**Background**
An integrator equips blood centres and hospital groups with air links, each fitted to one customer's two sites. It needs an electric multirotor drone that carries red cells between them, so that urgent units need not wait for a road courier. The maker is a small precision workshop. It lays no fibre laminate and has two fitters for assembly. It will build 30 craft a year.

**Goals**
- Carry 3 kg, including three bags of red cells, each 120 x 170 x 25 mm, laid flat.
- Hover for 15 minutes with that payload.
- Keep the blood between 1 and 10 °C for 30 minutes at 30 °C outside.
- Land under control after any one motor fails.
- After a total loss of power, come down at no more than 7.5 m/s. The landing gear may be spent in doing so.
- Let one person change cargo and batteries without tools. The cargo must not go in the wrong way round.
- Let the integrator change radios to suit each site's network, without soldering in the craft.

**Constraints**
- The customer's landing pad is 1.6 m square, and the turning rotors must stay within it.
- The store is a cage 1.1 m square and 0.5 m high. Nothing may have to be taken off to fit it.
- Take-off mass is at most 20 kg, so that two people can carry the loaded craft.
- It flies in light showers and lands on paved ground several times a day.
- Works cost is at most 15,000 euros a craft, with all tooling spread over the first year's 30.

The designer's answer:

**Eight rotors on a small pad**

I start with the mass. My estimate is 12.7 kg empty and 15.7 kg with cargo. Metal and nylon structure could add 1.5 kg, so I size drives and structure for 17.2 kg, or 169 N.

The loss of one motor rules out four single rotors. Six in a ring fit the cage with propellers of about 490 mm at most. When one stops, its opposite must be throttled back, and four then carry 42 N each. That is all that even my 570 mm rotor gives, with nothing left to steer by. Eight in a ring survive a failure. In the 1.1 m cage, however, their propellers shrink to about 390 mm, with 0.96 m² of disc in all, and I must build eight arms.

So I put eight rotors in four coaxial pairs. Four 570 mm discs have 1.02 m² seen from above. The motors stand 799 mm apart, which makes 1,369 mm over the discs. The price is about 15% of each pair's thrust. With one motor dead, its arm still gives 42 N, the opposite arm is matched to it, and the other two give 71 N each: 226 N against 169 N.

A free rotor gives 42 N at 4,200 rpm, so all eight give 8 x 42 x 0.85 = 286 N, 1.7 times the weight. Hover takes 3,230 rpm and 0.9 N m, against the motor's 1.0 N m rated and 1.5 N m peak. I need no gearbox. The bought 87 mm outrunner has two ball bearings and a shaft retainer, since upper rotors pull on it and lower ones push.

Hover draws 2,800 W. Two 22.2 V, 20 Ah packs in series hold 888 Wh, and 80% of that lasts 0.25 h. A second pair would add 4.5 kg and break the 20 kg limit.

**Arms that miss the hover speed**

Both rotors of an arm at full thrust, without the pair's 15% loss, pull up with 84 N. At the outer clamp bolt the lever is 447 mm, so the moment is 37.5 N m. The arm is a 45 x 20 mm box of 6063-T6 with a 1.1 mm wall. Less its bolt holes it has a section modulus of about 1,180 mm³, which gives 32 MPa before the holes' stress concentration. Stiffness matters more than strength. I estimate that arm and fork ring at 22, 40, 74 and 130 Hz, while hover runs at 49 to 54 Hz. An extrusion needs one die, then a saw, a drill jig and paint. Crush sleeves, flush with the arm's height, let the M4 bolts be tightened without crushing the thin walls.

Each arm ends in two identical fork shells, one upright and one inverted, bonded and screwed round its end. That makes 240 shells a year. Milling each would start from a 5.4 kg block, so I cast them in A356 from a wax pattern, with a 1.5 mm wall. The pattern's die parts along the shell's free edge, and only the motor's seat, the screw holes and the catches are machined. Metal also makes the shell, which stands in the wash, a heat sink for the speed controller on its thermal pad inside. The seat stands 2 mm proud to let air into the motor's base.

**Blades that fold**

Fixed propellers, even all turned to 45°, would span 1.2 m in a 1.1 m cage. Each blade therefore pivots on a 5 mm shoulder screw between two 2.5 mm cheeks of 7075. A 28 g blade pulls with 0.028 x 0.12 x 440² = 650 N at full speed, or 17 MPa in the screw's two shear planes. Nylon washers under a 44 N disc spring hold the blade where a hand sets it. Folded inward, front blades aft and rear blades forward, they lie within about 920 mm.

**One frame for arms, legs and parachute**

Two laser-cut 7075 plates, 2 mm thick and 51 mm apart, hold the arms between milled clamps. The leg sockets run through the lower plate to the upper, so that the plates take the leg's moment as a couple.

For a loss of all power I choose a bought 3 m² parachute in a gas launcher, rated for 18 kg. Makers quote drag coefficients of up to 2.2 for annular canopies, which would give √(2 x 169 / (1.225 x 2.2 x 3)) = 6.5 m/s. Handbooks give about 0.9 on the cloth's area, and that would be 10 m/s. The limit of 7.5 m/s needs a coefficient times area of 2 x 169 / (1.225 x 7.5²) = 4.9 m². The maker must confirm that, or the canopy must grow to about 5.5 m². Two 3 mm bars hand its opening shock, which I take as five times the weight, to the four inner arm bolts. The riser is anchored over the middle of the craft. The launcher fires straight up and throws off a flush hatch.

Canopy, hull, box and leg joints are sintered in PA12. At 30 a year, moulds for shells of this size would eat the cost target; sintering needs none, and lets bosses, ledges and snap hooks grow from skins of 1.6 to 2 mm. Struts and skids are stock 7075 tube. A 3 g landing puts 250 N on each leg; at the strut's upper cross hole that gives about 90 MPa. The skid then bends some 5 mm, less than the 7 mm under it; in a harder landing the ground supports it. A parachute landing will bend the legs, and they are changed.

**Blood in, blood out**

The box hangs under the hull and slides in from behind on two acetal rails. Their grooves are 3.5 and 5 mm high, so it enters one way round only. The rails' ramps press two spring plungers down, which then lock by themselves. To take the box out, both are pulled down while it starts back. They have no rest position, so neither can be parked open.

Inside, a 10 mm foam liner leaves 122 x 174 x 82 mm between two cold packs. Three stacked bags need 120 x 170 x 75 mm. The packs melt at 4 °C, so if they are conditioned just below that, they don't freeze the cells as ice could. The liner's 0.116 m² at 0.035 W/m K leaks about 0.4 W/K. With 26 K outside to inside that is 19 kJ in half an hour, and 180 g of packs at some 200 kJ/kg hold 36 kJ.

The batteries slide in from behind too, above the box. A sintered guide steers them onto blind-mate sockets, and padded buffers on the door hold them there. The door has two thumb screws.

**Current and signals**

Hover takes 63 A and full power 140 A, through a 150 A fuse to a distribution board between the plates. Each motor has its own fuse and socket on the board. All arm leads run inside the arms, with a foam grommet at each end. The main plug's two leads lie side by side, so that their fields largely cancel at the compass. Modem, receiver and telemetry radio share one case size and one pattern of two screws, 34 mm apart, on the rear deck, and every lead plugs in. The screws enter from below, so the integrator lifts canopy, tail cover and deck to change a radio, but solders nothing.

Under the nose a bought smart camera with a laser rangefinder looks down and steers the landing by a marker on the pad. The cargo box limits its view backward to 21°. That is 1.9 m from a height of 5 m, enough for a metre's error on arrival, and 108 mm on touchdown. A 150 mm marker, laid 168 mm ahead of the pad's middle, lies right below the camera and reaches back only 75 mm, so it stays wholly in view to the ground if the craft is no more than 108 - 75 = 33 mm too far forward. At 115 mm too far forward, the box hides the marker's rear edge over the last 0.2 m, and the craft must come down that far without it.

**Building and servicing it**

The fitters complete each arm with forks, motors and controllers on the bench, and lay it into clamps on the lower plate. The upper plate goes on, and the board drops in through its middle. Then come parachute, battery tray, hull, legs, deck and canopy. Rails, batteries, propellers and box follow. Pod caps are prised off; the canopy lifts after four screws, and the tail cover after two more.

**Check against the brief**

- Payload of 3 kg and three bags: met; full thrust is 1.7 times the loaded weight, and the hold has 2 mm to spare across, 4 mm along and 7 mm in height.
- Hover: 0.25 h by calculation, with no margin beyond the 20% left in the packs; to be tested.
- Blood at 1 to 10 °C: to be tested.
- One motor lost: thrust suffices, 226 N against 169 N; control to be tested.
- Descent: not shown, 6.5 or 10 m/s depending on the drag coefficient. The maker's figure or a larger canopy must settle it, then a drop test.
- Changes without tools, box one way round: met; thumb screws and plungers work by hand, and the 4.6 mm runner can't enter the 3.5 mm groove.
- Radios without soldering: met; all their leads have plugs.
- Pad: not met yet. At 1,369 mm, the craft must land square to it and within (1,600 - 1,369) / 2 = 115 mm of its middle. Turned by 45°, its rotors span 1.70 m and overhang the pad, so the integrator sets the landing heading for each site. Ordinary satellite positioning can be a metre out, so the landing camera steers the craft by the marker. Before release, landings in wind must prove that it keeps within the 115 mm.
- Cage: met, about 920 mm square and 438 mm high.
- Take-off mass: met on estimate, 15.7 kg and 17.2 kg at worst; to be weighed.
- Showers: to be tested. The hatch's seam is not sealed, so the board below needs a conformal coat, which isn't specified yet; the pods have drains.
- Several landings a day on paving: fatigue of struts and sintered leg joints isn't shown. Repeated drops at 17.2 kg must prove them before release; whatever cracks needs a thicker wall.
- Cost: not costed; parts, tooling and labour must be added up against the 15,000 euros before release. Sintered shells, stock tube and one shared casting serve it.

Two more weak spots remain. The whole frame in free flight may ring at 42 to 50 Hz, which the empty craft's hover touches at 49 Hz; I expect low stress, but before release strain gauges on the first craft's arms must measure it in hover and descent, from empty to full load; if it is too high, the arms must change. And two packs in series are one supply: if either fails, only the parachute is left.

design.py (build123d, millimetres) builds the pieces and their assembly, and ends with product, the parts list, where each made piece names the folder of its shop programs. Its other words: bodies: what moves as one, the first standing still; joins: how the copies of a body hold; joints: a tree, each at 0 in the pose drawn; after: joints that move first; holds_by: the pair that keeps a setting, or hand, or load; stops: copies that meet at the end of a range; cables: drawn only; order: each copy with the way it comes from, and how far; show: about six seconds of the product at work; comes_out: pulls right out; carries: the load of its use; yearly: how many are made in a year; spec: the ratings, loads, sizes and flows of such a product; drives: what moves each axis; tools: tool points with their payload; balances: it walks, flies, swims or balances. Part 1 of 3:

FILE: design.py
"""Blood transport drone: four forked arms, eight rotors, a faceted body and a slide-in cargo box. The nose points to -y."""

import functools
import itertools
import math

from build123d import *


# ---- Arms and forks: x along the arm, z from its centre line
ARM_Z = 300
ARM_ANGLES = {"front left": 225, "front right": 315, "rear right": 45, "rear left": 135}  # left is -x
ARM_W, ARM_H, ARM_CORNER, ARM_SEAM = 20, 45, 2, 0.3
# With this wall the arm's natural frequencies lie clear of the hover speed, above and below
ARM_WALL, ARM_ROOT, ARM_END = 1.1, 60, 461
ARM_BOLTS, CUFF_BOLTS, CUFF_PILLAR = (74, 118), (406, 446), 40
SLEEVE_D, SLEEVE_WALL, SLEEVE_L = 7, 1.2, ARM_H  # flush with the arm, so that the sleeves take most of the bolts' preload
LANE, LANE_Z, GROMMET_T, GROMMET_SQUEEZE = 6, (17, 12, 7), 4, 0.2  # where the leads lie in the arm
GLUE_GAP = 0.2
CUFF_START, KNEE, SPINE_TOP = 396, 462, 509
MOTOR_R = 565
POD_RIM, POD_FACE, MOTOR_LIFT = 55, 72, 2
POD_RIM_R, POD_FACE_R = 59, 49  # octagons, to the flats
POD_THROAT = (-47, 18)
FORK_WALL, POCKET_START, POCKET_DRAIN, DRAIN_R, DRAIN_D = 1.5, 473, (514.5, 14), 40.5, 2.5
POD_RIB_Y, POD_RIB_END, CAST_R = 19, 30, 0.8
DUCT_T, DUCT_GAP, DUCT_NOSE = 1, 1.1, (5, 10)
CAP_INSET, CAP_BEVEL, CAP_EDGE, CAP_RIDGE, CAP_WALL = 1, 6, 5, 7, 1.5
CAP_HOOKS, CAP_GRIP, PRISE_NOTCH, CAP_DRAINS = (45, 135, 225, 315), 8, (8, 6, 0.6), [(40, 0), (0, 50), (-36, 0), (0, -50)]
CATCH_R, CATCH_W, CATCH_LIP, CATCH_CUTTER = 44, 2.5, 2, (10, 3.5)
PHASE_R, PHASE_PITCH, PHASE_D, PHASE_SLOT = 41, 3.6, 3.4, (14, 7)
DUCT_RUN = Vector(MOTOR_R + POD_THROAT[0] - KNEE, 0, POD_RIM)
CUFF_Y, CUFF_Z = ARM_W / 2 + GLUE_GAP + FORK_WALL, ARM_H / 2 + GLUE_GAP + FORK_WALL
SEAT_Z = POD_FACE + MOTOR_LIFT

# ---- Drives: z from the motor's mounting face
MOTOR_D, MOTOR_H, MOTOR_BASE_D = 87, 27, 86
MOTOR_PCD, BELL_PCD, BELL_PILOT = 36, 20, 8  # four M4 in the base, four M3 in the bell
SLOTS, POLES = 36, 42
BEARING_BORE, BEARING_D, BEARING_W, BEARING_Z = 15, 24, 5, (3, 16)  # size 6802
SEAT_D, SEAT_BORE, SEAT_T = 46, 27, MOTOR_LIFT + FORK_WALL
PAD_T, PAD_GAP, ESC_SIZE, ESC_X, ESC_SCREW, ESC_EAR_Z, EAR_T = 1, 0.75, (56, 28, 12), 6, 33, -8.5, 2
ESC_SCREWS = [(ESC_X - ESC_SCREW, 0), (ESC_X + ESC_SCREW, 0)]
SPACER_D, SPACER_H, SPIGOT_D, SPIGOT_H = 28, 8, 12, 2
HUB_T, HUB_GAP, HUB_MID_R, HUB_END_R, HUB_BOSS_D, PIVOT = 2.5, 7, 14, 10, 26, 24
WASHER_D, WASHER_T, ROOT_W, ROOT_L = 18, 0.5, 20, 20
PIVOT_D, WAVE_GAP = 5, 0.4  # H7 holes for a ground shoulder; the spring washer's fitted height
ROOT_BORE = 5.1  # wide enough for a lifting blade to lie against the hub's cheeks before it cocks on the shoulder
ROOT_T = HUB_GAP - 2 * WASHER_T - WAVE_GAP
HUB_Z = MOTOR_H + SPACER_H
BLADE_Z = HUB_Z + HUB_T + WASHER_T + ROOT_T / 2
HUB_TOP = HUB_Z + 2 * HUB_T + HUB_GAP
FOLD = 180 - math.degrees(math.asin((HUB_BOSS_D + ROOT_W) / 2 / PIVOT))
# Blade of a 570 mm propeller: distance from the pivot, chord, leading edge, twist, thickness, droop
BLADE_ROWS = [(15, 18, 9, 0, 4.8, 0), (23, 20, 9.5, 2, 4.8, 0), (36, 31, 12, 16, 4.8, 0), (52, 47, 16, 21, 4.8, 0), (72, 54, 18, 19, 4.5, 0), (110, 50, 17, 14, 4, 0),
              (160, 41, 14, 10, 3, 0.5), (210, 31, 11, 8, 2.4, 1.5), (236, 25, 9, 7, 2, 2), (248, 21, 6, 7, 1.8, 2.5), (255, 14, 1, 7, 1.6, 5), (261, 4, -8, 7, 1, 9)]
# Rotor: direction of its blades, and its spin from above (1 anticlockwise)
ROTORS = {"front left upper": (120, 1), "front left lower": (105, -1), "front right upper": (100, -1), "front right lower": (150, 1),
          "rear right upper": (0, 1), "rear right lower": (14, -1), "rear left upper": (40, -1), "rear left lower": (70, 1)}

# ---- Centre frame
PLATE_T, SADDLE_L, SADDLE_W, SADDLE_H, SADDLE_FLOOR, SADDLE_PLAY = 2, 70, 26, 15, 3, 0.2
LOWER_TOP = ARM_Z - ARM_H / 2 - SADDLE_FLOOR
LOWER_Z = LOWER_TOP - PLATE_T
UPPER_Z = ARM_Z + ARM_H / 2 + SADDLE_FLOOR
UPPER_TOP = UPPER_Z + PLATE_T
LOWER_EDGE = [(77, -147), (84, -108), (102, -84), (102, -52), (118, -38), (121, -26), (121, 46), (104, 60), (104, 84), (77, 150), (77, 188)]
UPPER_EDGE = [(82, -104), (104, -82), (104, 82), (82, 104)]
PLATE_WINDOW, SIDE_WINDOW = [(31, 61), (42, 82)], [(61, 2), (82, 2), (82, 42), (61, 31)]
NOSE_WINDOW, TAIL_WINDOW = [(56, -136), (56, -96)], [(48, 118), (48, 172)]
HULL_SCREWS = [(69, -139), (111, 40), (69, 180)]
M3_CLOSE, M3_CLEAR, M4_CLEAR, TAPPING_PILOT = 3.2, 3.4, 4.5, 2.3
M3_SINK, M4_SINK = 6.8, 9  # countersinks for ISO 10642

# ---- Body: corners on the +x side
SKIN, SEAM_Z, HULL_Z, ROOF_Z = 1.6, 277, 171, 414
SEAM = [(87, -158), (126, -30), (126, 60), (87, 205)]
HULL_FOOT = [(93, -102), (93, 150)]
HULL_RIB_Z = 181
CHIN, BROW = (24, -219, 289), (24, -246, 364)
LAMP_CORNERS = [(58, -219, 357), (92, -168, 373), (95, -172, 332)]
FOREHEAD, CROWN, CREST, TAIL_ROOF = (38, -150, 398), (42, -45, ROOF_Z), (52, 100, ROOF_Z), (55, 222, 386)
CANOPY = [CHIN, BROW, *LAMP_CORNERS, FOREHEAD, CROWN, CREST, (102, -60, 391), (104, 60, 398), (135, -30, 329), (135, 60, 329),
          TAIL_ROOF, (95, 205, 332), (55, 240, 345), *[(x, y, SEAM_Z) for x, y in SEAM]]
HULL = [*[(x, y, SEAM_Z) for x, y in SEAM], *[(x, y, HULL_Z) for x, y in HULL_FOOT]]
TAIL_Y, TAIL_LAP, SHELL_PLAY = 112, 6, 0.3
LUG_Y, LUG_Z, LUG_INSET, LUG_SEAT = (-60, 75, 185), 286, 2.4, 0.2
FRAME_SIZE, FRAME_RISE, PANE_SIZE, PANE_T = (42, 72), 3, (29, 64), 2
LENS_INSET, LAMP_DEPTH, LAMP_SCREW = 2.5, 12, 15
VENT_Y, VENT_SIZE = -28, (60, 4)
MESH_SIZE = (70, 14, 0.3)
GPS_Y, GPS_D, GPS_H, NECK_D, NECK_H = 82, 69, 19, 31, 4
GPS_SCREW, GASKET_T, GASKET_GAP, GPS_LEAD_D = 10.5, 1.5, 1.2, 11
CAMERA_Y, CAMERA_Z, CAMERA_POST, CAMERA_SCREW, FINDER_Z = -184, 326, 21, 10, 298
CHUTE_SIZE, CHUTE_Y, CHUTE_SCREWS, BAR_T = (72, 188, 65), -50, (56, 74), 3  # its screws and its riser are centred over the centre of mass
HATCH_EDGE, HATCH_LEDGE, HATCH_GRIP, HATCH_HOOK_Y = [FOREHEAD[:2], (48, 46)], 1.5, 15, (-90, 20)  # along the roof's creases
UPPER_CAP_HOOK, LOWER_CAP_HOOK, HATCH_HOOK = (8, 1.2), (12, 2.2), (16, 1.8)  # wide and thick: the longer the hook, the stouter
HOOK_BARB, HOOK_PLAY, HATCH_RAMP = 0.8, 0.15, 0.6
DOOR_OPENING, DOOR_SILL, DOOR_SIZE, DOOR_UP = (160, 69), 195, (172, 92), 66
DOOR_SCREWS, DOOR_T, DOOR_VENTS, BUFFER_D = [(-84.5, 0), (84.5, 0)], 2, (0, 14, 64), 24
PANEL_Y, PANEL_Z, PLUG_PAD, PLUG_SCREW, SWITCH_SCREW = 146, 248, 3.5, 18, 10
STRIP_SIZE, STRIP_Y, STRIP_Z = (12, 48, 0.4), (30, 80), 212

# ---- Cargo box
BOX_TOP, BOX_Z, BOX_WALL = 168, 74, 2
BOX_FOOT = [(73, -88), (73, 143)]
BOX = [*[(x, y, BOX_TOP) for x, y in HULL_FOOT], *[(x, y, BOX_Z) for x, y in BOX_FOOT]]
BOX_Y = (BOX_FOOT[0][1] + BOX_FOOT[1][1]) / 2
HANDLE_Z, HANDLE_SIZE, HANDLE_BAR, HANDLE_RIB_Z = 135, (96, 30), 10, 90
LINER_SIZE, FOAM, LINER_CORNER, LINER_PLAY = (142, 226, 90), 10, 9, 0.5
PACK_POCKET, PACK_SINK, LOGGER_POCKET, LOGGER_SINK = (102, 16), 3, (42, 16), 6
LID_SIZE, LID_EAR_T, LID_SCREW_X, LID_TAB, TONGUE_SIZE, SEAL_T, SEAL_GAP = (145, 230), 3, 40, 20, (24, 5), 3, 2
RAIL_X, RAIL_W, RAIL_H, RAIL_Z, RAIL_FRONT, RAIL_REAR = 83.5, 14, 11, 169, -92, 177
RAMP_L, RAMP_ANGLE, RAIL_BORE, RAIL_SINK, STANDOFF_H, STANDOFF_THREAD = 9.5, 30, 8, 2.5, 12, 8
GROOVE_H = {"right": 3.5, "left": 5}  # unequal, so that the box goes in one way round only
GROOVE_FLOOR, GROOVE_DEPTH, GROOVE_END = 3.5, 4.5, -82
RUNNER_REAR, RUNNER_WEB, RUNNER_PLAY, RUNNER_TAPER = 138, 3.2, 0.4, (2.6, 15)
LATCH_Y, LATCH_PIN, LATCH_HOLE, LATCH_DEPTH, LATCH_STROKE, LATCH_LUG = 161, 4, 5.5, 7, 6, 10
GROOVE_Z = RAIL_Z + GROOVE_FLOOR
HOLD_SIZE = (LINER_SIZE[0] - 2 * FOAM, LINER_SIZE[1] - 2 * FOAM)
PACK_Y = (HOLD_SIZE[1] - PACK_POCKET[1]) / 2
LINER_Z = BOX_Z + BOX_WALL

# ---- Batteries and electrics
TRAY_Z = RAIL_Z + RAIL_H + STANDOFF_H
TRAY_TOP = TRAY_Z + PLATE_T
TRAY_W, TRAY_FRONT, TRAY_REAR = 180, -104, 118
POST_X, POST_Y, POST_D, POST_THREAD = 85, (-55, 55, 106), 8, 10
POST_L = LOWER_Z - TRAY_TOP
BATTERY_SIZE, BATTERY_X, BATTERY_Y, BATTERY_PAD_T, BATTERY_PAD_GAP = (76, 195, 65), 39.5, -4, 4, 3
GUIDE_FLOOR, GUIDE_WALL, GUIDE_PLAY, GUIDE_SIDE, GUIDE_HOOP, GUIDE_REAR, GUIDE_SCREW = 3, 2, 0.5, 13, 16, 99, (84, 85)
BATTERY_Z = TRAY_TOP + GUIDE_FLOOR
BATTERY_FRONT, BATTERY_REAR = BATTERY_Y - BATTERY_SIZE[1] / 2, BATTERY_Y + BATTERY_SIZE[1] / 2
DOCK_Z, DOCK_NOSE, DOCK_WALL, DOCK_BODY, DOCK_SCREW, POLE_X = 241, (24, 10, 10), 10, 14, 17, 6
BOARD_R, BOARD_T, BOARD_HOLE_R, BOARD_LIFT = 50, 2, 44, 10
BOARD_TOP = LOWER_TOP + BOARD_LIFT + BOARD_T
POWER_PIN_R, SIGNAL_PLUG_R = (38.5, 43.5), 18  # XT30 sockets, pins 5 apart
LINK_X, LINK_PITCH = -11, 6.2  # the main plug's two leads lie together, beside the board's pillars, so that their fields cancel at the compass
MAIN_LEAD_D, CLIP_W, CLIP_T, CLIP_EAR, CLIP_Y = 6, 8, 1, 13, (-52, 52)
SUPPLY_PAD, FEED_PLUGS, RIBBON_Y = (7.5, -33), [(-33, -7), (-33, 7), (-33, 0)], 31
PILLAR_H, DECK_Y, DECK_EDGE, FRONT_PILLAR, REAR_PILLAR = 17, 112, [(99, 59), (84, 165)], (92, 64), (70, 160)
DECK_Z = UPPER_TOP + PILLAR_H
DECK_TOP = DECK_Z + PLATE_T
MODULE_X, MODULE_PITCH, MODULE_SIZE, MODULE_SCREW, MODULE_LEAD, LEAD_SLOT = 60, 30, (44, 25, 14), 17, 4, (20, 11)
MODULE_Y = [DECK_Y + k * MODULE_PITCH for k in (-1, 0, 1)]
PILOT_SIZE, DAMPER_H, DAMPERS, SOCKET_Z = (44, 84, 18), 5, (28, 66), 10
PILOT_FRONT, PILOT_REAR, LAMP_OUTLETS, PLUG_OUT = (-14, 0, 14), (-12, 0, 12), (-13, 0, 13), 3  # sockets across their unit, and how far they stand out
LAMP_SINK, LAMP_FINS, FIN_T, FINDER_SIZE = (22, 36, 28), 4, 1, (34, 18, 28)
FINDER_Y, FINDER_DROP = CAMERA_Y + PLATE_T + FINDER_SIZE[2] / 2, FINDER_Z - CAMERA_Z
SENSOR_SIZE, SENSOR_Y, SENSOR_SCREW = (44, 30, 28), -107, (15, -97)

# ---- Legs: z up the strut from the skid's centre line, x outward
SKID_X, LEG_Y, LEG_ANGLE = 184, -20, 18
SKID_D, SKID_FRONT, SKID_REAR, SKID_WALL = 14, -297, 187, 1.5
TIP_D, TIP_L, TIP_END, TIP_GRIP = 28, 36, 8, 0.8
STRUT_D, STRUT_WALL, STRUT_START, STRUT_END = 16, 2, 9, 243
SOCKET_W, SOCKET_L, SOCKET_START = 28, 32, 203
NECK_L, LEG_SCREWS, PINCH_Y, PINCH_Z, PINCH_W = 24, [(-5, -6), (-5, 6), (9, -6), (9, 6)], 20, 209, 12
STRUT_BOLTS, SOCKET_SEAT, SOCKET_PLAY = (27, 224), 11, 0.2
TEE_IN, TEE_OUT, TEE_EDGE, TEE_GAP = 11, 13, [(28, -11), (28, 11), (13, 37)], 0.6
TEE_SCREWS, TEE_SEAT, TEE_MOUTH, NUT_TRAP = [(15, 13), (20, 0)], 9.5, 10, 5.6
LEG_LEAN = math.tan(math.radians(LEG_ANGLE))
LEG_TOP_X, NECK_TOP_X = [SKID_X - (z - TIP_D / 2) * LEG_LEAN for z in (LOWER_Z, UPPER_Z)]
VIDEO_X, VIDEO_Z, VIDEO_SIZE, VIDEO_NECK, TIE_Z, TIE_W = 22, 144, (16, 24, 46), 18, (148, 184), 3
STALK = [(18, 0, VIDEO_Z), (16, 0, 112), (24, 0, 81)]
ROD_X, ROD_Y, ROD_Z, ROD_SEAT, ROD_STEM, ROD_L, ROD_ANGLE = 130, 20, 255, (115, 122), 106, 146, 14
ROD_PLUG_X, ROD_PLUG_L, VIDEO_HOLE = 100, 11, 10

UP = (Align.CENTER, Align.CENTER, Align.MIN)
DOWN = (Align.CENTER, Align.CENTER, Align.MAX)
FLIP = Rot(180, 0, 0)
CENTRE = [(0, 0)]


# ---- Outlines and places

def both_sides(points):
    """Points on the +x side, then their mirror images: a closed outline."""
    return [*points, *[(-x, *rest) for x, *rest in reversed(points)]]


def pair(x, y=0):
    return [(-x, y), (x, y)]


def grid(width, length, y=0):
    return [(i * width / 2, y + k * length / 2) for i in (-1, 1) for k in (-1, 1)]


def bolt_circle(diameter, start=45):
    return [(diameter / 2 * math.cos(math.radians(a)), diameter / 2 * math.sin(math.radians(a))) for a in range(start, start + 360, 90)]


def inset(points, by):
    """The corners of a convex outline, moved in by a margin."""
    corners, moved = [Vector(p) for p in points], []
    for before, at, after in zip(corners[-1:] + corners, corners, corners[1:] + corners[:1]):
        a, b = (before - at).normalized(), (after - at).normalized()
        moved.append(tuple(at + (a + b) * (by / a.cross(b).length))[:2])
    return moved


def facet(a, b, c, heart):
    """The plane through three corners that looks away from a point inside."""
    a, b, c = Vector(a), Vector(b), Vector(c)
    normal = (b - a).cross(c - a).normalized()
    return Plane(a, x_dir=b - a, z_dir=normal if normal.dot(a - Vector(heart)) > 0 else -normal)


def facets_round(corners):
    """The facets of the convex body that has these corners."""
    points, found = [Vector(c) for c in corners], {}
    for a, b, c in itertools.combinations(points, 3):
        normal = (b - a).cross(c - a)
        for n in (normal.normalized(), -normal.normalized()) if normal.length > 1 else ():
            if all(n.dot(p - a) < 1e-6 for p in points):
                found[tuple(round(v, 4) for v in n)] = Plane(a, z_dir=n)
    return list(found.values())


def crystal(facets, wall=0):
    """A block trimmed to its facets, or to a wall's thickness inside them."""
    with BuildPart() as block:
        Box(1500, 1500, 1500)
        for plane in facets:
            split(bisect_by=plane.offset(-wall), keep=Keep.BOTTOM)
    return block.part


def other_side(plane):
    origin, x_dir, z_dir = [(-v.X, v.Y, v.Z) for v in (plane.origin, plane.x_dir, plane.z_dir)]
    return Plane(origin, x_dir, z_dir)


def slope(low, high, along):
    """The plane of a facet that lies across the middle, so far from its first edge; y runs to its second edge, z outward."""
    start, run = Vector(0, *low[1:]), Vector(0, high[1] - low[1], high[2] - low[2]).normalized()
    across = Vector(1 if Vector(1, 0, 0).cross(run).dot(start - HEART) > 0 else -1, 0, 0)
    return Plane(start + run * along, x_dir=across, z_dir=across.cross(run))


def lug_plane(y):
    """Upright on the seam between canopy and hull: z outward, y up."""
    a, b = next((Vector(*p, LUG_Z), Vector(*q, LUG_Z)) for p, q in zip(SEAM, SEAM[1:]) if p[1] <= y < q[1])
    return Plane(a + (b - a) * ((y - a.Y) / (b.Y - a.Y)), x_dir=b - a, z_dir=(b - a).cross(Vector(0, 0, 1)))


def lamp_plane():
    """On the headlight's facet, at the centre of the circle inside it."""
    a, b, c = map(Vector, LAMP_CORNERS)
    sides = (b - c).length, (c - a).length, (a - b).length
    face = facet(a, b, c, HEART)
    return Plane((a * sides[0] + b * sides[1] + c * sides[2]) / sum(sides), face.x_dir, face.z_dir)


def panel_plane():
    """On the hull's rear quarter, where the switch and the main plug sit: x level, y upward."""
    face = facet((*SEAM[2], SEAM_Z), (*SEAM[3], SEAM_Z), (*HULL_FOOT[1], HULL_Z), HEART)
    return Plane(face.intersect(Axis((0, PANEL_Y, PANEL_Z), (1, 0, 0))), face.x_dir, face.z_dir)


def strip_plane(y):
    """On the inside of the hull's flank, looking inward."""
    face = facet((*SEAM[1], SEAM_Z), (*SEAM[2], SEAM_Z), (*HULL_FOOT[1], HULL_Z), HEART).offset(-SKIN)
    return Plane(face.intersect(Axis((0, y, STRIP_Z), (1, 0, 0))), -face.x_dir, -face.z_dir)


def hatch_hook(y, side):
    """On the roof, at the edge of the hatch's ledge: x outward."""
    roof = min(ROOF, key=lambda plane: plane.intersect(Axis((0, y, 0), (0, 0, 1))).Z)
    a, b = [roof.intersect(Axis((side * x, edge_y, 0), (0, 0, 1))) for x, edge_y in inset(both_sides(HATCH_EDGE), HATCH_LEDGE)[:2]]
    return Plane(a + (b - a) * ((y - a.Y) / (b.Y - a.Y)), (b - a).cross(roof.z_dir) * side, roof.z_dir).location


def octagon_side(r):
    half = r * math.tan(math.radians(22.5))
    return [(r, half), (half, r), (-half, r)]


HEART = Vector(0, 0, ARM_Z)
POD_SIDE = [*octagon_side(POD_RIM_R), POD_THROAT]
POD_OUTLINE = [*POD_SIDE, *[(x, -y) for x, y in reversed(POD_SIDE)]]
ARMS = [Pos(0, 0, ARM_Z) * Rot(0, 0, a) for a in ARM_ANGLES.values()]
BRANCHES = [arm * Rot(turn, 0, 0) for arm in ARMS for turn in (0, 180)]
PODS = [branch * Pos(MOTOR_R, 0, SEAT_Z) for branch in BRANCHES]
DUCTS = [branch * Plane((KNEE, 0, 0), x_dir=DUCT_RUN, z_dir=(DUCT_RUN.Z, 0, -DUCT_RUN.X)).location for branch in BRANCHES]
HUBS = [Pos(pod.position) * Rot(0, 0, angle) * Rot(180 * (k % 2), 0, 0) for k, (pod, (angle, _)) in enumerate(zip(PODS, ROTORS.values()))]
PIVOTS = [hub * Pos(side * PIVOT, 0, 0) for hub in HUBS for side in (1, -1)]
BLADES = [(Pos((hub * Pos(0, 0, BLADE_Z)).position) * Rot(0, 0, angle + turn) * Pos(PIVOT, 0, 0), spin) for hub, (angle, spin) in zip(HUBS, ROTORS.values()) for turn in (0, 180)]
LEGS = [Pos(side * SKID_X, LEG_Y, TIP_D / 2) * Rot(0, 0, 90 - 90 * side) * Rot(0, -LEG_ANGLE, 0) for side in (1, -1)]
LEG_TOPS = [Pos(side * LEG_TOP_X, LEG_Y, LOWER_Z) * Rot(0, 0, 90 - 90 * side) for side in (1, -1)]
PINCHES = [leg * Pos(0, side * PINCH_Y, PINCH_Z) * Rot(0, 90, 0) for leg, side in zip(LEGS, (1, -1))]
TEE_HOLES = [*both_sides(TEE_SCREWS), (0, STRUT_BOLTS[0])]
TEE_BOLTS = [leg * Pos(0, y, z) * Rot(0, 90, 0) for leg in LEGS for y, z in TEE_HOLES]
SOCKET_PIN = Pos(0, 0, STRUT_BOLTS[1]) * Rot(0, 90, 0)
SKID_HOLES = [LEG_Y - SKID_FRONT + y for y, _ in pair(TEE_SCREWS[1][0])]
ARM_HOLES = [p for r in ARM_BOLTS for p in bolt_circle(2 * r, ARM_ANGLES["front left"])]
BAR_BOLT = ARM_BOLTS[0] * math.cos(math.radians(ARM_ANGLES["rear right"]))
LEG_HOLES = both_sides([(NECK_TOP_X + x, LEG_Y + y) for x, y in LEG_SCREWS])
POSTS = both_sides([(POST_X, y) for y in POST_Y])
GUIDE_HOLES = grid(2 * GUIDE_SCREW[0], 2 * GUIDE_SCREW[1])
DOCKS = [Plane((x, BATTERY_FRONT - DOCK_WALL, DOCK_Z), x_dir=(1, 0, 0), z_dir=(0, -1, 0)).location for x, _ in pair(BATTERY_X)]
LID_SCREWS, TONGUES = pair(LID_SCREW_X, HULL_FOOT[1][1]), pair(LID_SCREW_X, BOX_Y - LID_SIZE[1] / 2)
BOARD_HOLES = bolt_circle(2 * BOARD_HOLE_R, 0)
CLIP_HOLES = [(LINK_X - CLIP_EAR, y) for y in CLIP_Y]
MODULE_HOLES = both_sides([(MODULE_X + side * MODULE_SCREW, y) for y in MODULE_Y for side in (-1, 1)])
LUGS = [plane for y in LUG_Y for plane in (lug_plane(y), Plane(other_side(lug_plane(y)).location * Rot(0, 0, 180)))]
LAMPS = [lamp_plane(), other_side(lamp_plane())]
LENSES = [LAMPS[0].location * Pos(0, 0, -PANE_T), LAMPS[1].location * FLIP]
LENS_OUTLINE = [tuple(LAMPS[0].to_local_coords(Vector(c)))[:2] for c in LAMP_CORNERS]
WINDOW = slope(CHIN, BROW, FRAME_SIZE[1] / 2 + 1)
ROOF = [Plane.XY.offset(ROOF_Z), slope(FOREHEAD, CROWN, 0)]
STRIPS = [strip_plane(STRIP_Y[0]), other_side(strip_plane(STRIP_Y[0])), strip_plane(STRIP_Y[1])]
DOOR = slope((*HULL_FOOT[1], HULL_Z), (*SEAM[3], SEAM_Z), DOOR_UP)
SWITCH_PANEL, PLUG_PANEL = panel_plane(), other_side(panel_plane())
BUFFERS = Plane((0, BATTERY_REAR + BATTERY_PAD_GAP, DOOR.origin.Z), x_dir=(1, 0, 0), z_dir=(0, 1, 0))
STALK_END = Plane(STALK[-1], z_dir=(1, 0, -2))
CAMERA = Plane((0, CAMERA_Y, CAMERA_Z), x_dir=(-1, 0, 0), z_dir=(0, 1, 0))


# ---- Features that many pieces use

def rounds(points, d, z0, z1, mode=Mode.ADD):
    with Locations(*[(x, y, z0) for x, y in points]):
        Cylinder(d / 2, z1 - z0, align=UP, mode=mode)


def bores(points, d, z0, z1):
    rounds(points, d, z0, z1, Mode.SUBTRACT)


def outline(points, radius=0, on=Plane.XY):
    with BuildSketch(on) as sketch:
        anticlockwise = sum(a[0] * b[1] - a[1] * b[0] for a, b in zip(points, [*points[1:], points[0]])) > 0
        Polygon(*(points if anticlockwise else points[::-1]), align=None)
        if radius:
            fillet(sketch.vertices(), radius)
    return sketch.sketch


def turned(profile, mode=Mode.ADD):
    revolve(outline(profile, on=Plane.XZ), Axis.Z, mode=mode)


def tube(d, wall, length):
    with BuildPart() as piece:
        Cylinder(d / 2, length, align=UP)
        bores(CENTRE, d - 2 * wall, 0, length)
    return piece.part


def snap_hooks(size, reach, root, grip, places, ramp=0):
    """Hooks that hang from z = root, pass an edge at x = reach and catch behind it at z = -grip: on a square ledge, or on a ramp that lets go at a pull."""
    (width, thickness), front, ledge = size, reach - HOOK_PLAY, -grip + (0.1 if ramp else -0.1)
    back, barb = front - thickness, [(front + HOOK_BARB, ledge - ramp - 0.6), (front + HOOK_BARB, ledge - ramp), (front, ledge)]
    for place in places:
        extrude(outline([(back, root), (back, -grip - 3.2), (front - 0.2, -grip - 3.2), *barb, (front, root)], on=Plane(place * Plane.XZ.location)), width / 2, both=True)


# ---- Arms

def make_arm():
    with BuildPart() as arm:
        with BuildSketch(Plane.YZ.offset(ARM_ROOT)):
            RectangleRounded(ARM_W, ARM_H, ARM_CORNER)
            with Locations(*pair(ARM_W / 2)):  # the seam along each side
                RegularPolygon(ARM_SEAM, 4)
            RectangleRounded(ARM_W - 2 * ARM_WALL, ARM_H - 2 * ARM_WALL, ARM_CORNER - ARM_WALL, mode=Mode.SUBTRACT)
        extrude(amount=ARM_END - ARM_ROOT)
        bores([(x, 0) for x in ARM_BOLTS + CUFF_BOLTS], SLEEVE_D + GLUE_GAP, -ARM_H, ARM_H)
    return arm.part


def make_arm_grommet():
    """Soft foam in each end of an arm: it holds the leads off the sawn edges, the sleeves and the pillars."""
    with BuildPart() as grommet:
        with BuildSketch():
            RectangleRounded(*[size - 2 * ARM_WALL + GROMMET_SQUEEZE for size in (ARM_H, ARM_W)], ARM_CORNER - ARM_WALL)
            with Locations((0, LANE), (0, -LANE)):
                SlotCenterToCenter(2 * LANE_Z[0], 3.2, mode=Mode.SUBTRACT)
        extrude(amount=GROMMET_T)
    return grommet.part


def make_crush_sleeve():
    return tube(SLEEVE_D, SLEEVE_WALL, SLEEVE_L)


def make_root_clamp():
    with BuildPart() as clamp:
        Box(SADDLE_L, SADDLE_W, SADDLE_H, align=(Align.MIN, Align.CENTER, Align.MIN))
        with Locations((SADDLE_L / 2, 0, SADDLE_FLOOR)):
            Box(SADDLE_L, ARM_W + 2 * SADDLE_PLAY, SADDLE_H, align=UP, mode=Mode.SUBTRACT)
        chamfer(clamp.edges().filter_by(Axis.X).group_by(Axis.Z)[-1].sort_by(Axis.Y)[1:3], 0.5)
        bores([(x - ARM_ROOT, 0) for x in ARM_BOLTS], M4_CLEAR, 0, SADDLE_FLOOR)
    return clamp.part


def fork_facets():
    """Motor face, spine, wings and pod sides of the rising branch."""
    inside, facets = (MOTOR_R - 20, 0, POD_RIM + 5), [Plane.XY.offset(POD_FACE)]
    for side in (1, -1):
        crotch, knee, spine = (KNEE, side * CUFF_Y, 0), (KNEE, side * CUFF_Y, CUFF_Z), (SPINE_TOP, side * CUFF_Y, POD_FACE)
        top = [(MOTOR_R + x, side * y, POD_FACE) for x, y in octagon_side(POD_FACE_R)]
        rim = [(MOTOR_R + x, side * y, POD_RIM) for x, y in POD_SIDE]
        corners = [(knee, spine, top[2]), (knee, top[2], rim[2]), (crotch, knee, rim[2]), (top[2], top[1], rim[1]), (top[1], top[0], rim[0])]
        facets += [facet(*three, inside) for three in corners]
    return [*facets, facet(knee, spine, (KNEE, 0, CUFF_Z), inside), facet(top[0], rim[0], (MOTOR_R + POD_RIM_R, 0, POD_RIM), inside)]


def under_fork(corner=POD_SIDE[2][0], reach=100):
    """All that lies below the shell's free edge, where the die for its wax pattern parts; or below the duct, with the throat as corner."""
    end = MOTOR_R + POD_RIM_R + reach
    with BuildPart() as under:
        extrude(outline([(CUFF_START - reach, 0), (KNEE, 0), (MOTOR_R + corner, POD_RIM), (end, POD_RIM), (end, -reach), (CUFF_START - reach, -reach)], on=Plane.XZ), POD_RIM_R + reach, both=True)
    return under.part


def pod_prism(wall=0):
    with BuildPart() as prism:
        extrude(outline(inset(POD_OUTLINE, wall), on=Plane((MOTOR_R, 0, 0))), POD_FACE)
    return prism.part


@functools.cache
def fork_rooms():
    """The hollows of cuff and duct, pod, crotch and the two wing pockets. The cuff's walls run straight on as the duct's."""
    skin, half, inner = crystal(fork_facets(), FORK_WALL), CUFF_Y - FORK_WALL, CUFF_Z - FORK_WALL
    shift = FORK_WALL * math.tan(math.atan2(POD_FACE - CUFF_Z, SPINE_TOP - KNEE) / 2)
    with BuildPart() as pockets:
        add(skin)
        with Locations(*[(POCKET_START, side * (CUFF_Y + POD_RIM_R / 2), 0) for side in (1, -1)]):
            Box(MOTOR_R + POD_SIDE[2][0] - POCKET_START, POD_RIM_R, POD_FACE, align=(Align.MIN, Align.CENTER, Align.MIN), mode=Mode.INTERSECT)
        add(pod_prism(), mode=Mode.SUBTRACT)
    with BuildPart() as duct:
        side_view = [(CUFF_START, 0), (CUFF_START, inner), (KNEE + shift, inner), (SPINE_TOP + shift, POD_FACE - FORK_WALL), (MOTOR_R, POD_FACE - FORK_WALL), (MOTOR_R, 0)]
        extrude(outline(side_view, on=Plane.XZ), half, both=True)
        fillet([edge for edge in duct.edges() if CUFF_START < edge.center().X < MOTOR_R and edge.center().Z > 0], CAST_R)
    with BuildPart() as crotch:
        add(skin)
        add(under_fork(POD_THROAT[0]), mode=Mode.INTERSECT)
    with BuildPart() as rooms:
        add(skin)
        add(pod_prism(FORK_WALL), mode=Mode.INTERSECT)
        fillet(rooms.edges(), CAST_R)
        add(duct.part)
        extrude(outline(both_sides([(half + 0.5, 0), (half, 0.5)]), on=Plane.YZ.offset(CUFF_START)), KNEE - CUFF_START)  # lead-in, and room for the arm's seam
        bores([(x, 0) for x in CUFF_BOLTS], SLEEVE_D - GLUE_GAP, CUFF_PILLAR / 2, inner)
        with Locations((MOTOR_R, 0, SEAT_Z)):
            bores(ESC_SCREWS, 6.5, ESC_EAR_Z, 0)
        rib = [(POD_THROAT[0], POD_RIM + 0.5), (POD_RIB_END, POD_FACE - 4), (POD_RIB_END, POD_FACE), (POD_THROAT[0], POD_FACE)]
        for side in (1, -1):  # two ribs carry the motor's seat back to the duct
            extrude(outline([(MOTOR_R + x, z) for x, z in rib], on=Plane.XZ.offset(side * POD_RIB_Y)), FORK_WALL / 2, both=True, mode=Mode.SUBTRACT)
        with BuildSketch(Plane.YZ.offset(MOTOR_R + POD_THROAT[0])), Locations(*pair(POD_RIB_Y, POD_FACE - FORK_WALL)):  # the fillets at their roots
            Rectangle(FORK_WALL + 2 * CAST_R, 2 * CAST_R)
            with Locations(*pair(FORK_WALL / 2 + CAST_R, -CAST_R)):
                Circle(CAST_R, mode=Mode.SUBTRACT)
        extrude(amount=POD_RIB_END - POD_THROAT[0], mode=Mode.SUBTRACT)
        with Locations((MOTOR_R, 0, POD_RIM + CAP_GRIP - CATCH_LIP)), PolarLocations(CATCH_R, len(CAP_HOOKS), CAP_HOOKS[0]):
            Box(POD_RIM_R - CATCH_R, CATCH_W, POD_FACE - POD_RIM, align=(Align.MIN, Align.CENTER, Align.MIN), mode=Mode.SUBTRACT)
        add([crotch.part, *[pocket.fillet(CAST_R, pocket.edges()) for pocket in pockets.solids()]])
    return rooms.part


@functools.cache
def fork_casting(stock=0):
    """The shell as cast, with so much stock on the motor's seat."""
    with BuildPart() as casting:
        add(crystal(fork_facets()))
        split(bisect_by=Plane.YZ.offset(KNEE))
        split(bisect_by=Plane.XY)
        with Locations((CUFF_START, 0, 0)):
            Box(KNEE - CUFF_START, 2 * CUFF_Y, CUFF_Z, align=(Align.MIN, Align.CENTER, Align.MIN))
        add([fork_rooms(), under_fork()], mode=Mode.SUBTRACT)
        # The seat lifts the motor, so that air reaches the openings in its base; lead slot and drains
        with Locations((MOTOR_R, 0, POD_FACE)):
            rounds(CENTRE, SEAT_D, 0, MOTOR_LIFT + stock)
            bores(CENTRE, SEAT_BORE, 0, MOTOR_LIFT + stock)
            fillet(casting.edges().filter_by(GeomType.CIRCLE).filter_by_position(Axis.Z, POD_FACE, POD_FACE), CAST_R)
            bores([(0, -DRAIN_R), (0, DRAIN_R)], DRAIN_D, -FORK_WALL, 0)
        with BuildSketch(Plane((MOTOR_R - PHASE_R, 0, POD_FACE))):
            SlotOverall(*PHASE_SLOT, rotation=90)
        extrude(amount=-FORK_WALL, mode=Mode.SUBTRACT)
        bores([(POCKET_DRAIN[0], side * POCKET_DRAIN[1]) for side in (1, -1)], DRAIN_D, POD_RIM, POD_FACE)
    return casting.part


CATCH_CUT_R = CATCH_R + HOOK_BARB + HOOK_PLAY - CATCH_CUTTER[0] / 2


@functools.cache
def make_fork_shell():
    """Half a fork: two of these, bonded and screwed round the arm's end, give the rising and the falling branch.
    It stands in the propeller's wash and is the heat sink of its speed controller."""
    with BuildPart() as shell:
        add(fork_casting())
        with Locations(*[(x, 0, CUFF_Z) for x in CUFF_BOLTS]):
            CounterSinkHole(M3_CLEAR / 2, M3_SINK / 2, CUFF_Z, counter_sink_angle=90)
        # Motor screws, the controller's threads and the catches for the cap
        with Locations(*[Pos(MOTOR_R + x, y, SEAT_Z - SEAT_T) * FLIP for x, y in bolt_circle(MOTOR_PCD)]):
            CounterSinkHole(M4_CLEAR / 2, M4_SINK / 2, SEAT_T, counter_sink_angle=90)
        with Locations((MOTOR_R, 0, SEAT_Z)):
            bores(ESC_SCREWS, 3, ESC_EAR_Z, 0)
        with Locations((MOTOR_R, 0, POD_RIM + CAP_GRIP)):
            bores(bolt_circle(2 * CATCH_CUT_R, CAP_HOOKS[0]), CATCH_CUTTER[0], 0, CATCH_CUTTER[1])
    return shell.part


def make_duct_cover():
    """Bonded on, it closes the duct to a box section from the crotch to the pod's cap."""
    side = [(DUCT_GAP, DUCT_NOSE[1]), (DUCT_NOSE[0], CUFF_Y), (DUCT_RUN.length, CUFF_Y)]
    with BuildPart() as cover:
        extrude(outline([*side, *[(x, -y) for x, y in reversed(side)]], 0.5), DUCT_T)
    return cover.part


def cap_catches(size, root):
    """Four hooks, and a notch to prise the cap off"""
    snap_hooks(size, CATCH_R, root, CAP_GRIP, [Rot(0, 0, angle) for angle in CAP_HOOKS])
    with Locations((0, POD_RIM_R - CAP_INSET)):
        Box(*PRISE_NOTCH, align=UP, mode=Mode.SUBTRACT)


def make_lower_pod_cap():
    edge, top = inset(POD_OUTLINE, CAP_INSET), inset(POD_OUTLINE, CAP_INSET + CAP_BEVEL)
    ridge = [(top[0][0] - CAP_BEVEL, 0, CAP_RIDGE), (top[3][0] + CAP_BEVEL, 0, CAP_RIDGE)]
    facets = facets_round([*[(*p, z) for p in edge for z in (0, 1)], *[(*p, CAP_EDGE) for p in top], *ridge])
    with BuildPart() as cap:
        add(crystal(facets))
        add(crystal([f for f in facets if f.z_dir.Z > -0.5], CAP_WALL), mode=Mode.SUBTRACT)
        cap_catches(LOWER_CAP_HOOK, CAP_EDGE - 0.6)
    return cap.part


def make_upper_pod_cap():
    """The floor of an upper pod, with its drains."""
    with BuildPart() as cap:
        extrude(outline(inset(POD_OUTLINE, CAP_INSET)), CAP_WALL, taper=30)
        bores(CAP_DRAINS, 4, 0, CAP_WALL)
        cap_catches(UPPER_CAP_HOOK, 0)
    return cap.part


# ---- Motors and propellers

def make_motor_stator():
    with BuildPart() as stator:
        turned([(BEARING_D / 2, 0), (MOTOR_BASE_D / 2, 0), (MOTOR_BASE_D / 2, 4), (40, 4), (40, 2), (22, 2), (22, 7), (15, 7), (15, 12), (26, 12), (26, 9), (29, 9), (29, 17),
                (26, 17), (26, 14), (15, 14), (15, 21), (BEARING_D / 2, 21), (BEARING_D / 2, BEARING_Z[1]), (11, BEARING_Z[1]), (11, BEARING_Z[0] + BEARING_W), (BEARING_D / 2, BEARING_Z[0] + BEARING_W)])
        with BuildSketch(Plane.XY.offset(9)):
            with PolarLocations(33.8, SLOTS):
                Rectangle(10.6, 2.6)
        extrude(amount=8)
        bores(bolt_circle(MOTOR_PCD), 4, 0, 7)
        with PolarLocations(31, 8):  # cooling openings
            bores(CENTRE, 14, 0, 2)
    return stator.part


def make_motor_winding():
    with BuildPart() as winding:
        with Locations((0, 0, 13)), PolarLocations(34, SLOTS):
            Box(8, 4.8, 12)
            Box(8, 2.6, 8, mode=Mode.SUBTRACT)
        turned([(31, 6), (34, 6), (34, 7.5), (31, 7.5)])
    return winding.part


def make_motor_bearing():
    inner, outer = BEARING_BORE / 2, BEARING_D / 2
    with BuildPart() as bearing:
        turned([(inner, 0), (9, 0), (9, 0.4), (10.6, 0.4), (10.6, 0), (outer, 0), (outer, BEARING_W / 2), (inner, BEARING_W / 2)])
        mirror(about=Plane.XY.offset(BEARING_W / 2))
    return bearing.part


def make_motor_bell():
    """Bell, magnets, shaft and the screwed retainer under the lower bearing."""
    r, shaft, low, high = MOTOR_D / 2, BEARING_BORE / 2 - 0.02, BEARING_Z[0] - 0.05, BEARING_Z[1] + BEARING_W + 0.05
    with BuildPart() as bell:
        turned([(0, 1), (9, 1), (9, low), (shaft, low), (shaft, high), (9, high), (9, 21.5), (17, 21.5), (18, 24.5), (r - 1.8, 19.5), (r - 1.8, 4.5), (r - 0.5, 4.5), (r, 5), (r, 19.5),
                (r - 1.5, 21), (16, MOTOR_H), (BELL_PILOT / 2 - 0.02, MOTOR_H), (BELL_PILOT / 2 - 0.02, MOTOR_H + 2.5), (BELL_PILOT / 2 - 0.5, MOTOR_H + 3), (0, MOTOR_H + 3)])
        with BuildSketch(Plane.XY.offset(8)):
            with PolarLocations(r - 2.7, POLES):
                Rectangle(2.2, 4.8)
        extrude(amount=10)
        bores(bolt_circle(BELL_PCD), 3, high, MOTOR_H)
    return bell.part


def make_speed_controller():
    height = ESC_SIZE[2]
    ear = ESC_EAR_Z + SEAT_T + PAD_GAP
    with BuildPart() as esc:
        Box(*ESC_SIZE, align=DOWN)
        fillet(esc.edges().filter_by(Axis.Z), 3)
        with BuildSketch(Plane.XY.offset(ear)):
            SlotCenterToCenter(2 * ESC_SCREW, 8)
        extrude(amount=-EAR_T)
        bores(pair(ESC_SCREW), M3_CLEAR, -height, 0)
    return esc.part


def make_thermal_pad():
    with BuildPart() as pad:
        Box(ESC_SIZE[0] - 4, ESC_SIZE[1] - 2, PAD_T, align=UP)
    return pad.part


def make_phase_grommet():
    with BuildPart() as grommet:
        for z, height, flange in ((-FORK_WALL - 1, 1, 2), (-FORK_WALL, FORK_WALL, 0), (0, 1, 2)):
            with BuildSketch(Plane.XY.offset(z)):
                SlotOverall(*[size + flange for size in PHASE_SLOT], rotation=90)
            extrude(amount=height)
        bores([(0, k * PHASE_PITCH) for k in (-1, 0, 1)], PHASE_D, -FORK_WALL - 1, 1)
    return grommet.part


def spacer_profile():
    spigot, top = SPIGOT_D / 2 - 0.02, SPACER_H + SPIGOT_H
    return [(spigot - 0.4, top), (spigot, top - 0.4), (spigot, SPACER_H), (SPACER_D / 2, SPACER_H), (SPACER_D / 2, 0)]


def make_hub_spacer():
    with BuildPart() as spacer:
        turned([(0, SPACER_H + SPIGOT_H), *spacer_profile(), (0, 0)])
        bores(CENTRE, BELL_PILOT, 0, SPACER_H + SPIGOT_H)
        bores(bolt_circle(BELL_PCD), M3_CLEAR, 0, SPACER_H)
    return spacer.part


def hub_outline():
    lean = math.acos((HUB_MID_R - HUB_END_R) / PIVOT)
    c, s = math.cos(lean), math.sin(lean)
    with BuildSketch() as sketch:
        Circle(HUB_MID_R)
        with Locations(*pair(PIVOT)):
            Circle(HUB_END_R)
        Polygon(*both_sides([(HUB_MID_R * c, -HUB_MID_R * s), (PIVOT + HUB_END_R * c, -HUB_END_R * s), (PIVOT + HUB_END_R * c, HUB_END_R * s), (HUB_MID_R * c, HUB_MID_R * s)]), align=None)
    return sketch.sketch


def make_hub_body():
    height = HUB_T + HUB_GAP
    with BuildPart() as hub:
        extrude(hub_outline(), HUB_T)
        Cylinder(HUB_BOSS_D / 2, height, align=UP)
        bores(CENTRE, SPIGOT_D, 0, height)
        bores(bolt_circle(BELL_PCD), M3_CLEAR, 0, height)
        bores(pair(PIVOT), PIVOT_D, 0, height)
        Cone(SPIGOT_D / 2 + 0.5, SPIGOT_D / 2, 0.5, align=UP, mode=Mode.SUBTRACT)
    return hub.part


def make_hub_plate():
    with BuildPart() as plate:
        extrude(hub_outline(), HUB_T)
        bores(CENTRE, BELL_PILOT, 0, HUB_T)
        bores(bolt_circle(BELL_PCD), M3_CLEAR, 0, HUB_T)
        bores(pair(PIVOT), PIVOT_D, 0, HUB_T)
    return plate.part


def make_friction_washer():
    return tube(WASHER_D, (WASHER_D - PIVOT_D - 0.3) / 2, WASHER_T)


def make_wave_washer():
    """A disc spring with its rim toward the blade. It presses the blade between its friction washers, whatever the stack's tolerance, and may be pressed flat."""
    return tube(10, (10 - PIVOT_D - 0.2) / 2, WAVE_GAP)


def blade_section(x, chord, lead, twist, thickness, droop):
    """A cambered aerofoil whose leading edge looks to +y."""
    camber = 0.04 * chord * min(twist / 7, 1)
    plane = Plane((x, 0, -droop), x_dir=(0, math.cos(math.radians(twist)), math.sin(math.radians(twist))), z_dir=(1, 0, 0))
    stations = [(1, 0.12), (0.7, 0.62), (0.35, 1), (0.12, 0.8), (0.03, 0.45)]
    upper, lower = [[(lead - u * chord, 4 * camber * u * (1 - u) + side * t * thickness / 2) for u, t in stations] for side in (1, -1)]
    with BuildSketch(plane) as section:
        with BuildLine():
            Spline(*upper, (lead, 0), *reversed(lower))
            Line(lower[0], upper[0])
        make_face()
    return section.sketch


@functools.cache
def make_blade_ccw():
    with BuildPart() as blade:
        loft([blade_section(*row) for row in BLADE_ROWS])
        with BuildSketch():
            Circle(ROOT_W / 2)
            Rectangle(ROOT_L, ROOT_W, align=(Align.MIN, Align.CENTER))
        extrude(amount=ROOT_T / 2, both=True)
        bores(CENTRE, ROOT_BORE, -ROOT_T, ROOT_T)
    return blade.part


def make_blade_cw():
    with BuildPart() as blade:
        add(make_blade_ccw())
        mirror(about=Plane.XZ, mode=Mode.REPLACE)
    return blade.part


# ---- Centre frame

def centre_plate(edge):
    with BuildPart() as plate:
        extrude(outline(both_sides(edge), 5), PLATE_T)
        for side in (1, -1):
            extrude(outline(both_sides([(x, side * y) for x, y in PLATE_WINDOW]), 5), PLATE_T, mode=Mode.SUBTRACT)
        bores(ARM_HOLES, M4_CLEAR, 0, PLATE_T)
    return plate.part


def make_lower_plate():
    drift = PLATE_T * LEG_LEAN
    with BuildPart() as plate:
        add(centre_plate(LOWER_EDGE))
        for window in (NOSE_WINDOW, TAIL_WINDOW):
            extrude(outline(both_sides(window), 8), PLATE_T, mode=Mode.SUBTRACT)
        for side in (1, -1):
            extrude(outline([(side * x, y) for x, y in SIDE_WINDOW], 5), PLATE_T, mode=Mode.SUBTRACT)
        with BuildSketch(), Locations(*pair(LEG_TOP_X - drift / 2, LEG_Y)):  # the necks of the leg sockets pass here
            RectangleRounded(SOCKET_W / math.cos(math.radians(LEG_ANGLE)) + drift + 2 * SOCKET_PLAY, NECK_L + 2 * SOCKET_PLAY, 1)
        extrude(amount=PLATE_T, mode=Mode.SUBTRACT)
        bores(CENTRE, 64, 0, PLATE_T)
        bores(POSTS, M4_CLEAR, 0, PLATE_T)
        bores(both_sides([*HULL_SCREWS, REAR_PILLAR]) + BOARD_HOLES + CLIP_HOLES, M3_CLEAR, 0, PLATE_T)
    return plate.part

def make_upper_plate():
    with BuildPart() as plate:
        add(centre_plate(UPPER_EDGE))
        extrude(outline(inset(BOARD_OUTLINE, -2), 5), PLATE_T, mode=Mode.SUBTRACT)  # the board's plugs are reached through here
        bores(pair(*FRONT_PILLAR) + pair(*SENSOR_SCREW), M3_CLEAR, 0, PLATE_T)
        bores(LEG_HOLES, M4_CLEAR, 0, PLATE_T)
    return plate.part


def make_parachute_bar():
    """Two of these hand the opening shock to the four inner arm bolts."""
    x, y = (size / 2 for size in CHUTE_SCREWS)
    with BuildPart() as bar:
        extrude(outline(both_sides([(x + 8, y - 8), (BAR_BOLT + 8, BAR_BOLT - 8), (BAR_BOLT + 8, BAR_BOLT + 7)]), 5), BAR_T)
        bores(pair(x, y) + pair(BAR_BOLT, BAR_BOLT), M4_CLEAR, 0, BAR_T)
    return bar.part


def make_tray_post():
    with BuildPart() as post:
        Cylinder(POST_D / 2, POST_L / 2, align=UP)
        turned([(0, 0), (2, 0), (2, POST_THREAD), (1.65, POST_THREAD), (1.65, POST_THREAD + 2), (0, POST_THREAD + 3)], Mode.SUBTRACT)
        mirror(about=Plane.XY.offset(POST_L / 2))
    return post.part


def make_battery_tray():
    with BuildPart() as tray:
        with BuildSketch():
            add(outline(both_sides([(TRAY_W / 2, TRAY_FRONT), (TRAY_W / 2, TRAY_REAR)]), 6))
            with GridLocations(2 * BATTERY_X, 64, 2, 3):
                RectangleRounded(58, 50, 6, mode=Mode.SUBTRACT)
        extrude(amount=PLATE_T)
        bores(POSTS, M4_CLEAR, 0, PLATE_T)
        bores(GUIDE_HOLES, M3_CLEAR, 0, PLATE_T)
    return tray.part


def make_battery_guide():
    """Two bays that steer the packs onto their sockets: runners, a hoop at each end and a front wall. It stands on z = 0."""
    bay = (BATTERY_SIZE[0] + 2 * GUIDE_PLAY, BATTERY_SIZE[2] + GUIDE_PLAY)
    width, top = 2 * (BATTERY_X + GUIDE_WALL) + bay[0], GUIDE_FLOOR + bay[1] + GUIDE_WALL
    front, middles = BATTERY_FRONT - GUIDE_WALL, pair(BATTERY_X, GUIDE_FLOOR + bay[1] / 2)
    with BuildPart() as guide:
        with Locations((0, front, 0)):
            Box(width, GUIDE_REAR - front, top, align=(Align.CENTER, Align.MIN, Align.MIN))
        with Locations((0, front + GUIDE_HOOP, GUIDE_SIDE)):
            Box(width, GUIDE_REAR - front - 2 * GUIDE_HOOP, top, align=(Align.CENTER, Align.MIN, Align.MIN), mode=Mode.SUBTRACT)
        rounds(GUIDE_HOLES, 9, 0, GUIDE_SIDE - 3)
        with BuildSketch(Plane.XZ.offset(-BATTERY_FRONT)):
            with Locations(*middles):
                Rectangle(*bay)
            with Locations(*pair(BATTERY_X)):
                Rectangle(bay[0] - 14, 2 * GUIDE_FLOOR)
        extrude(amount=BATTERY_FRONT - GUIDE_REAR, mode=Mode.SUBTRACT)
        for x, z in middles:  # flared mouths
            mouth = [(x + u, GUIDE_REAR, z + v - 0.5) for u, v in grid(bay[0] + 1.2, bay[1] + 3)]
            add(crystal(facets_round([*mouth, *[(x + u, GUIDE_REAR - 5, z + v) for u, v in grid(*bay)]])), mode=Mode.SUBTRACT)
        with BuildSketch(Plane.XZ.offset(-front)), Locations(*pair(BATTERY_X, 22)):
            RectangleRounded(bay[0] - 14, 26, 6)
        extrude(amount=-GUIDE_WALL, mode=Mode.SUBTRACT)
        with Locations(*[Pos(0, 0, -TRAY_TOP) * dock for dock in DOCKS]):
            Box(2 * DOCK_SCREW + 10, DOCK_NOSE[1] + 6, DOCK_WALL, align=DOWN)
            Box(DOCK_NOSE[0] + 2 * SHELL_PLAY, DOCK_NOSE[1] + 2 * SHELL_PLAY, DOCK_WALL, align=DOWN, mode=Mode.SUBTRACT)
            bores(pair(DOCK_SCREW), TAPPING_PILOT, SKIN - DOCK_WALL, 0)  # blind, so that no screw points at a pack
        bores(GUIDE_HOLES, TAPPING_PILOT, 0, GUIDE_SIDE)
    return guide.part


def make_battery_pad():
    with BuildPart() as pad:
        Cylinder(BUFFER_D / 2, BATTERY_PAD_T, align=UP)
    return pad.part


def make_avionics_deck():
    with BuildPart() as deck:
        with BuildSketch():
            add(outline(both_sides(DECK_EDGE), 5))
            with Locations(*both_sides([(MODULE_X, y) for y in MODULE_Y])):
                RectangleRounded(*LEAD_SLOT, 3, mode=Mode.SUBTRACT)
            with Locations((0, DECK_Y)):
                RectangleRounded(40, 40, 6, mode=Mode.SUBTRACT)
        extrude(amount=PLATE_T)
        bores(both_sides([FRONT_PILLAR, REAR_PILLAR]) + MODULE_HOLES, M3_CLEAR, 0, PLATE_T)
    return deck.part


BOARD_OUTLINE = [(i * x, i * y) for i in (1, -1) for x, y in [*octagon_side(BOARD_R), (-BOARD_R, octagon_side(BOARD_R)[0][1])]]


def make_distribution_board():
    with BuildPart() as board:
        extrude(outline(BOARD_OUTLINE), BOARD_T)
        bores(BOARD_HOLES, M3_CLOSE, 0, BOARD_T)
    return board.part


# ---- Canopy, hull and box

@functools.cache
def canopy_facets():
    return facets_round(both_sides(CANOPY))


@functools.cache
def canopy_body(wall=0):
    return crystal(canopy_facets(), wall)


@functools.cache
def canopy_shell():
    """The whole yellow skin, with the notches for the arms and the seats of its six screws."""
    with BuildPart() as shell:
        add(canopy_body())
        add(canopy_body(SKIN), mode=Mode.SUBTRACT)
        extrude(outline(inset(both_sides(SEAM), LUG_INSET - 0.2), on=Plane.XY.offset(SEAM_Z)), 3, mode=Mode.SUBTRACT)
        with Locations(*LUGS):
            rounds(CENTRE, 10, -LUG_INSET, 3)
        add(canopy_body(), mode=Mode.INTERSECT)
        with Locations(*LUGS):
            bores(CENTRE, 6.5, -LUG_SEAT, 6)
            bores(CENTRE, M3_CLEAR, -LUG_INSET, 0)
        with Locations(*[arm * Pos(0, 0, ARM_H / 2 + 0.5) for arm in ARMS]):
            Box(CUFF_START, ARM_W + 1, 2 * ARM_H, align=(Align.MIN, Align.CENTER, Align.MAX), mode=Mode.SUBTRACT)
    return shell.part


def over_launcher(margin):
    """An upright prism on the hatch's outline, drawn in by a margin."""
    with BuildPart() as prism:
        extrude(outline(inset(both_sides(HATCH_EDGE), margin), on=Plane.XY.offset(UPPER_TOP)), ROOF_Z)
    return prism.part


def make_canopy():
    with BuildPart() as collar:  # the hatch's ledge
        add(over_launcher(-1))
        add(canopy_body(SKIN / 2), mode=Mode.INTERSECT)
        add(crystal(ROOF, HATCH_GRIP), mode=Mode.SUBTRACT)
    with BuildPart() as rebate:
        add(over_launcher(0))
        add(canopy_body(SKIN), mode=Mode.SUBTRACT)
    with BuildPart() as bosses:  # lamp bays, lens ledges and camera posts
        for lens, lamp in zip(LENSES, LAMPS):
            extrude(outline(inset(LENS_OUTLINE, 0.7), on=Plane(lens * Pos(0, 0, PANE_T / 2))), 3, dir=-lamp.z_dir)
            with BuildSketch(lamp.offset(-1)):
                Circle(12)
                SlotCenterToCenter(2 * LAMP_SCREW, 8)
            extrude(amount=1 - LAMP_DEPTH)
        with Locations(CAMERA):
            rounds(pair(CAMERA_POST), 8, -60, 0)
        add(canopy_body(SKIN / 2), mode=Mode.INTERSECT)
    with BuildPart() as canopy:
        add(canopy_shell())
        split(bisect_by=Plane.XZ.offset(-TAIL_Y))
        add([bosses.part, collar.part])
        add([rebate.part, over_launcher(HATCH_LEDGE)], mode=Mode.SUBTRACT)
        # Headlights
        for lens in LENSES:
            extrude(outline(inset(LENS_OUTLINE, LENS_INSET - GLUE_GAP), 1, Plane(lens)), PANE_T, mode=Mode.SUBTRACT)
        with Locations(*[lamp.offset(-LAMP_DEPTH) for lamp in LAMPS]):
            Cone(8, 10.5, LAMP_DEPTH - PANE_T, align=UP, mode=Mode.SUBTRACT)
            bores(pair(LAMP_SCREW), TAPPING_PILOT, 0, 8.2)
        # Camera window in its raised frame
        with BuildSketch(WINDOW):
            Rectangle(*FRAME_SIZE)
        extrude(amount=FRAME_RISE, taper=30)
        with Locations(WINDOW):
            Box(PANE_SIZE[0] + 2 * GLUE_GAP, PANE_SIZE[1] + 2 * GLUE_GAP, FRAME_RISE, align=UP, mode=Mode.SUBTRACT)
            Box(PANE_SIZE[0] - 4, PANE_SIZE[1] - 4, 3 * SKIN, mode=Mode.SUBTRACT)
        with Locations(CAMERA):
            bores(pair(CAMERA_POST), TAPPING_PILOT, -9, 0)
        with Locations((0, FINDER_Y, SEAM_Z)):  # the landing camera's opening
            Box(28, 13, 10, align=UP, mode=Mode.SUBTRACT)
        # Antenna neck
        with Locations((0, GPS_Y, ROOF_Z)):
            rounds(CENTRE, NECK_D, -2, NECK_H)
            bores(CENTRE, GPS_LEAD_D, -2, NECK_H)
            bores(pair(GPS_SCREW), M3_CLEAR, -2, NECK_H)
    return canopy.part


def make_tail_cover():
    """The canopy's rear part, with a tongue under the front part."""
    with BuildPart() as tongue:
        add(canopy_body(SKIN / 2))
        split(bisect_by=Plane.XZ.offset(-TAIL_Y - SHELL_PLAY), keep=Keep.BOTTOM)
        add(canopy_body(SKIN + SHELL_PLAY))
        add(canopy_body(2 * SKIN + SHELL_PLAY), mode=Mode.SUBTRACT)
        with Locations((0, TAIL_Y, UPPER_TOP + 10)):
            Box(300, 2 * TAIL_LAP, 100, align=UP, mode=Mode.INTERSECT)
    with BuildPart() as tail:
        add(canopy_shell())
        split(bisect_by=Plane.XZ.offset(-TAIL_Y - SHELL_PLAY), keep=Keep.BOTTOM)
        add(tongue.part)
    return tail.part


def make_parachute_hatch():
    """The middle of the roof, with its vent. It lies flush; its four hooks let go at about 90 N, and the launcher throws it off."""
    with BuildPart() as hatch:
        add(canopy_body())
        add(canopy_body(SKIN), mode=Mode.SUBTRACT)
        add(over_launcher(SHELL_PLAY), mode=Mode.INTERSECT)
        with BuildSketch(Plane((0, VENT_Y, ROOF_Z))):
            SlotOverall(*VENT_SIZE)
        extrude(amount=-2 * SKIN, mode=Mode.SUBTRACT)
        snap_hooks(HATCH_HOOK, 0, -SKIN / 2, HATCH_GRIP, [hatch_hook(y, side) for y in HATCH_HOOK_Y for side in (1, -1)], HATCH_RAMP)
    return hatch.part


def make_headlight_lens():
    with BuildPart() as lens:
        extrude(outline(inset(LENS_OUTLINE, LENS_INSET), 1), PANE_T)
    return lens.part
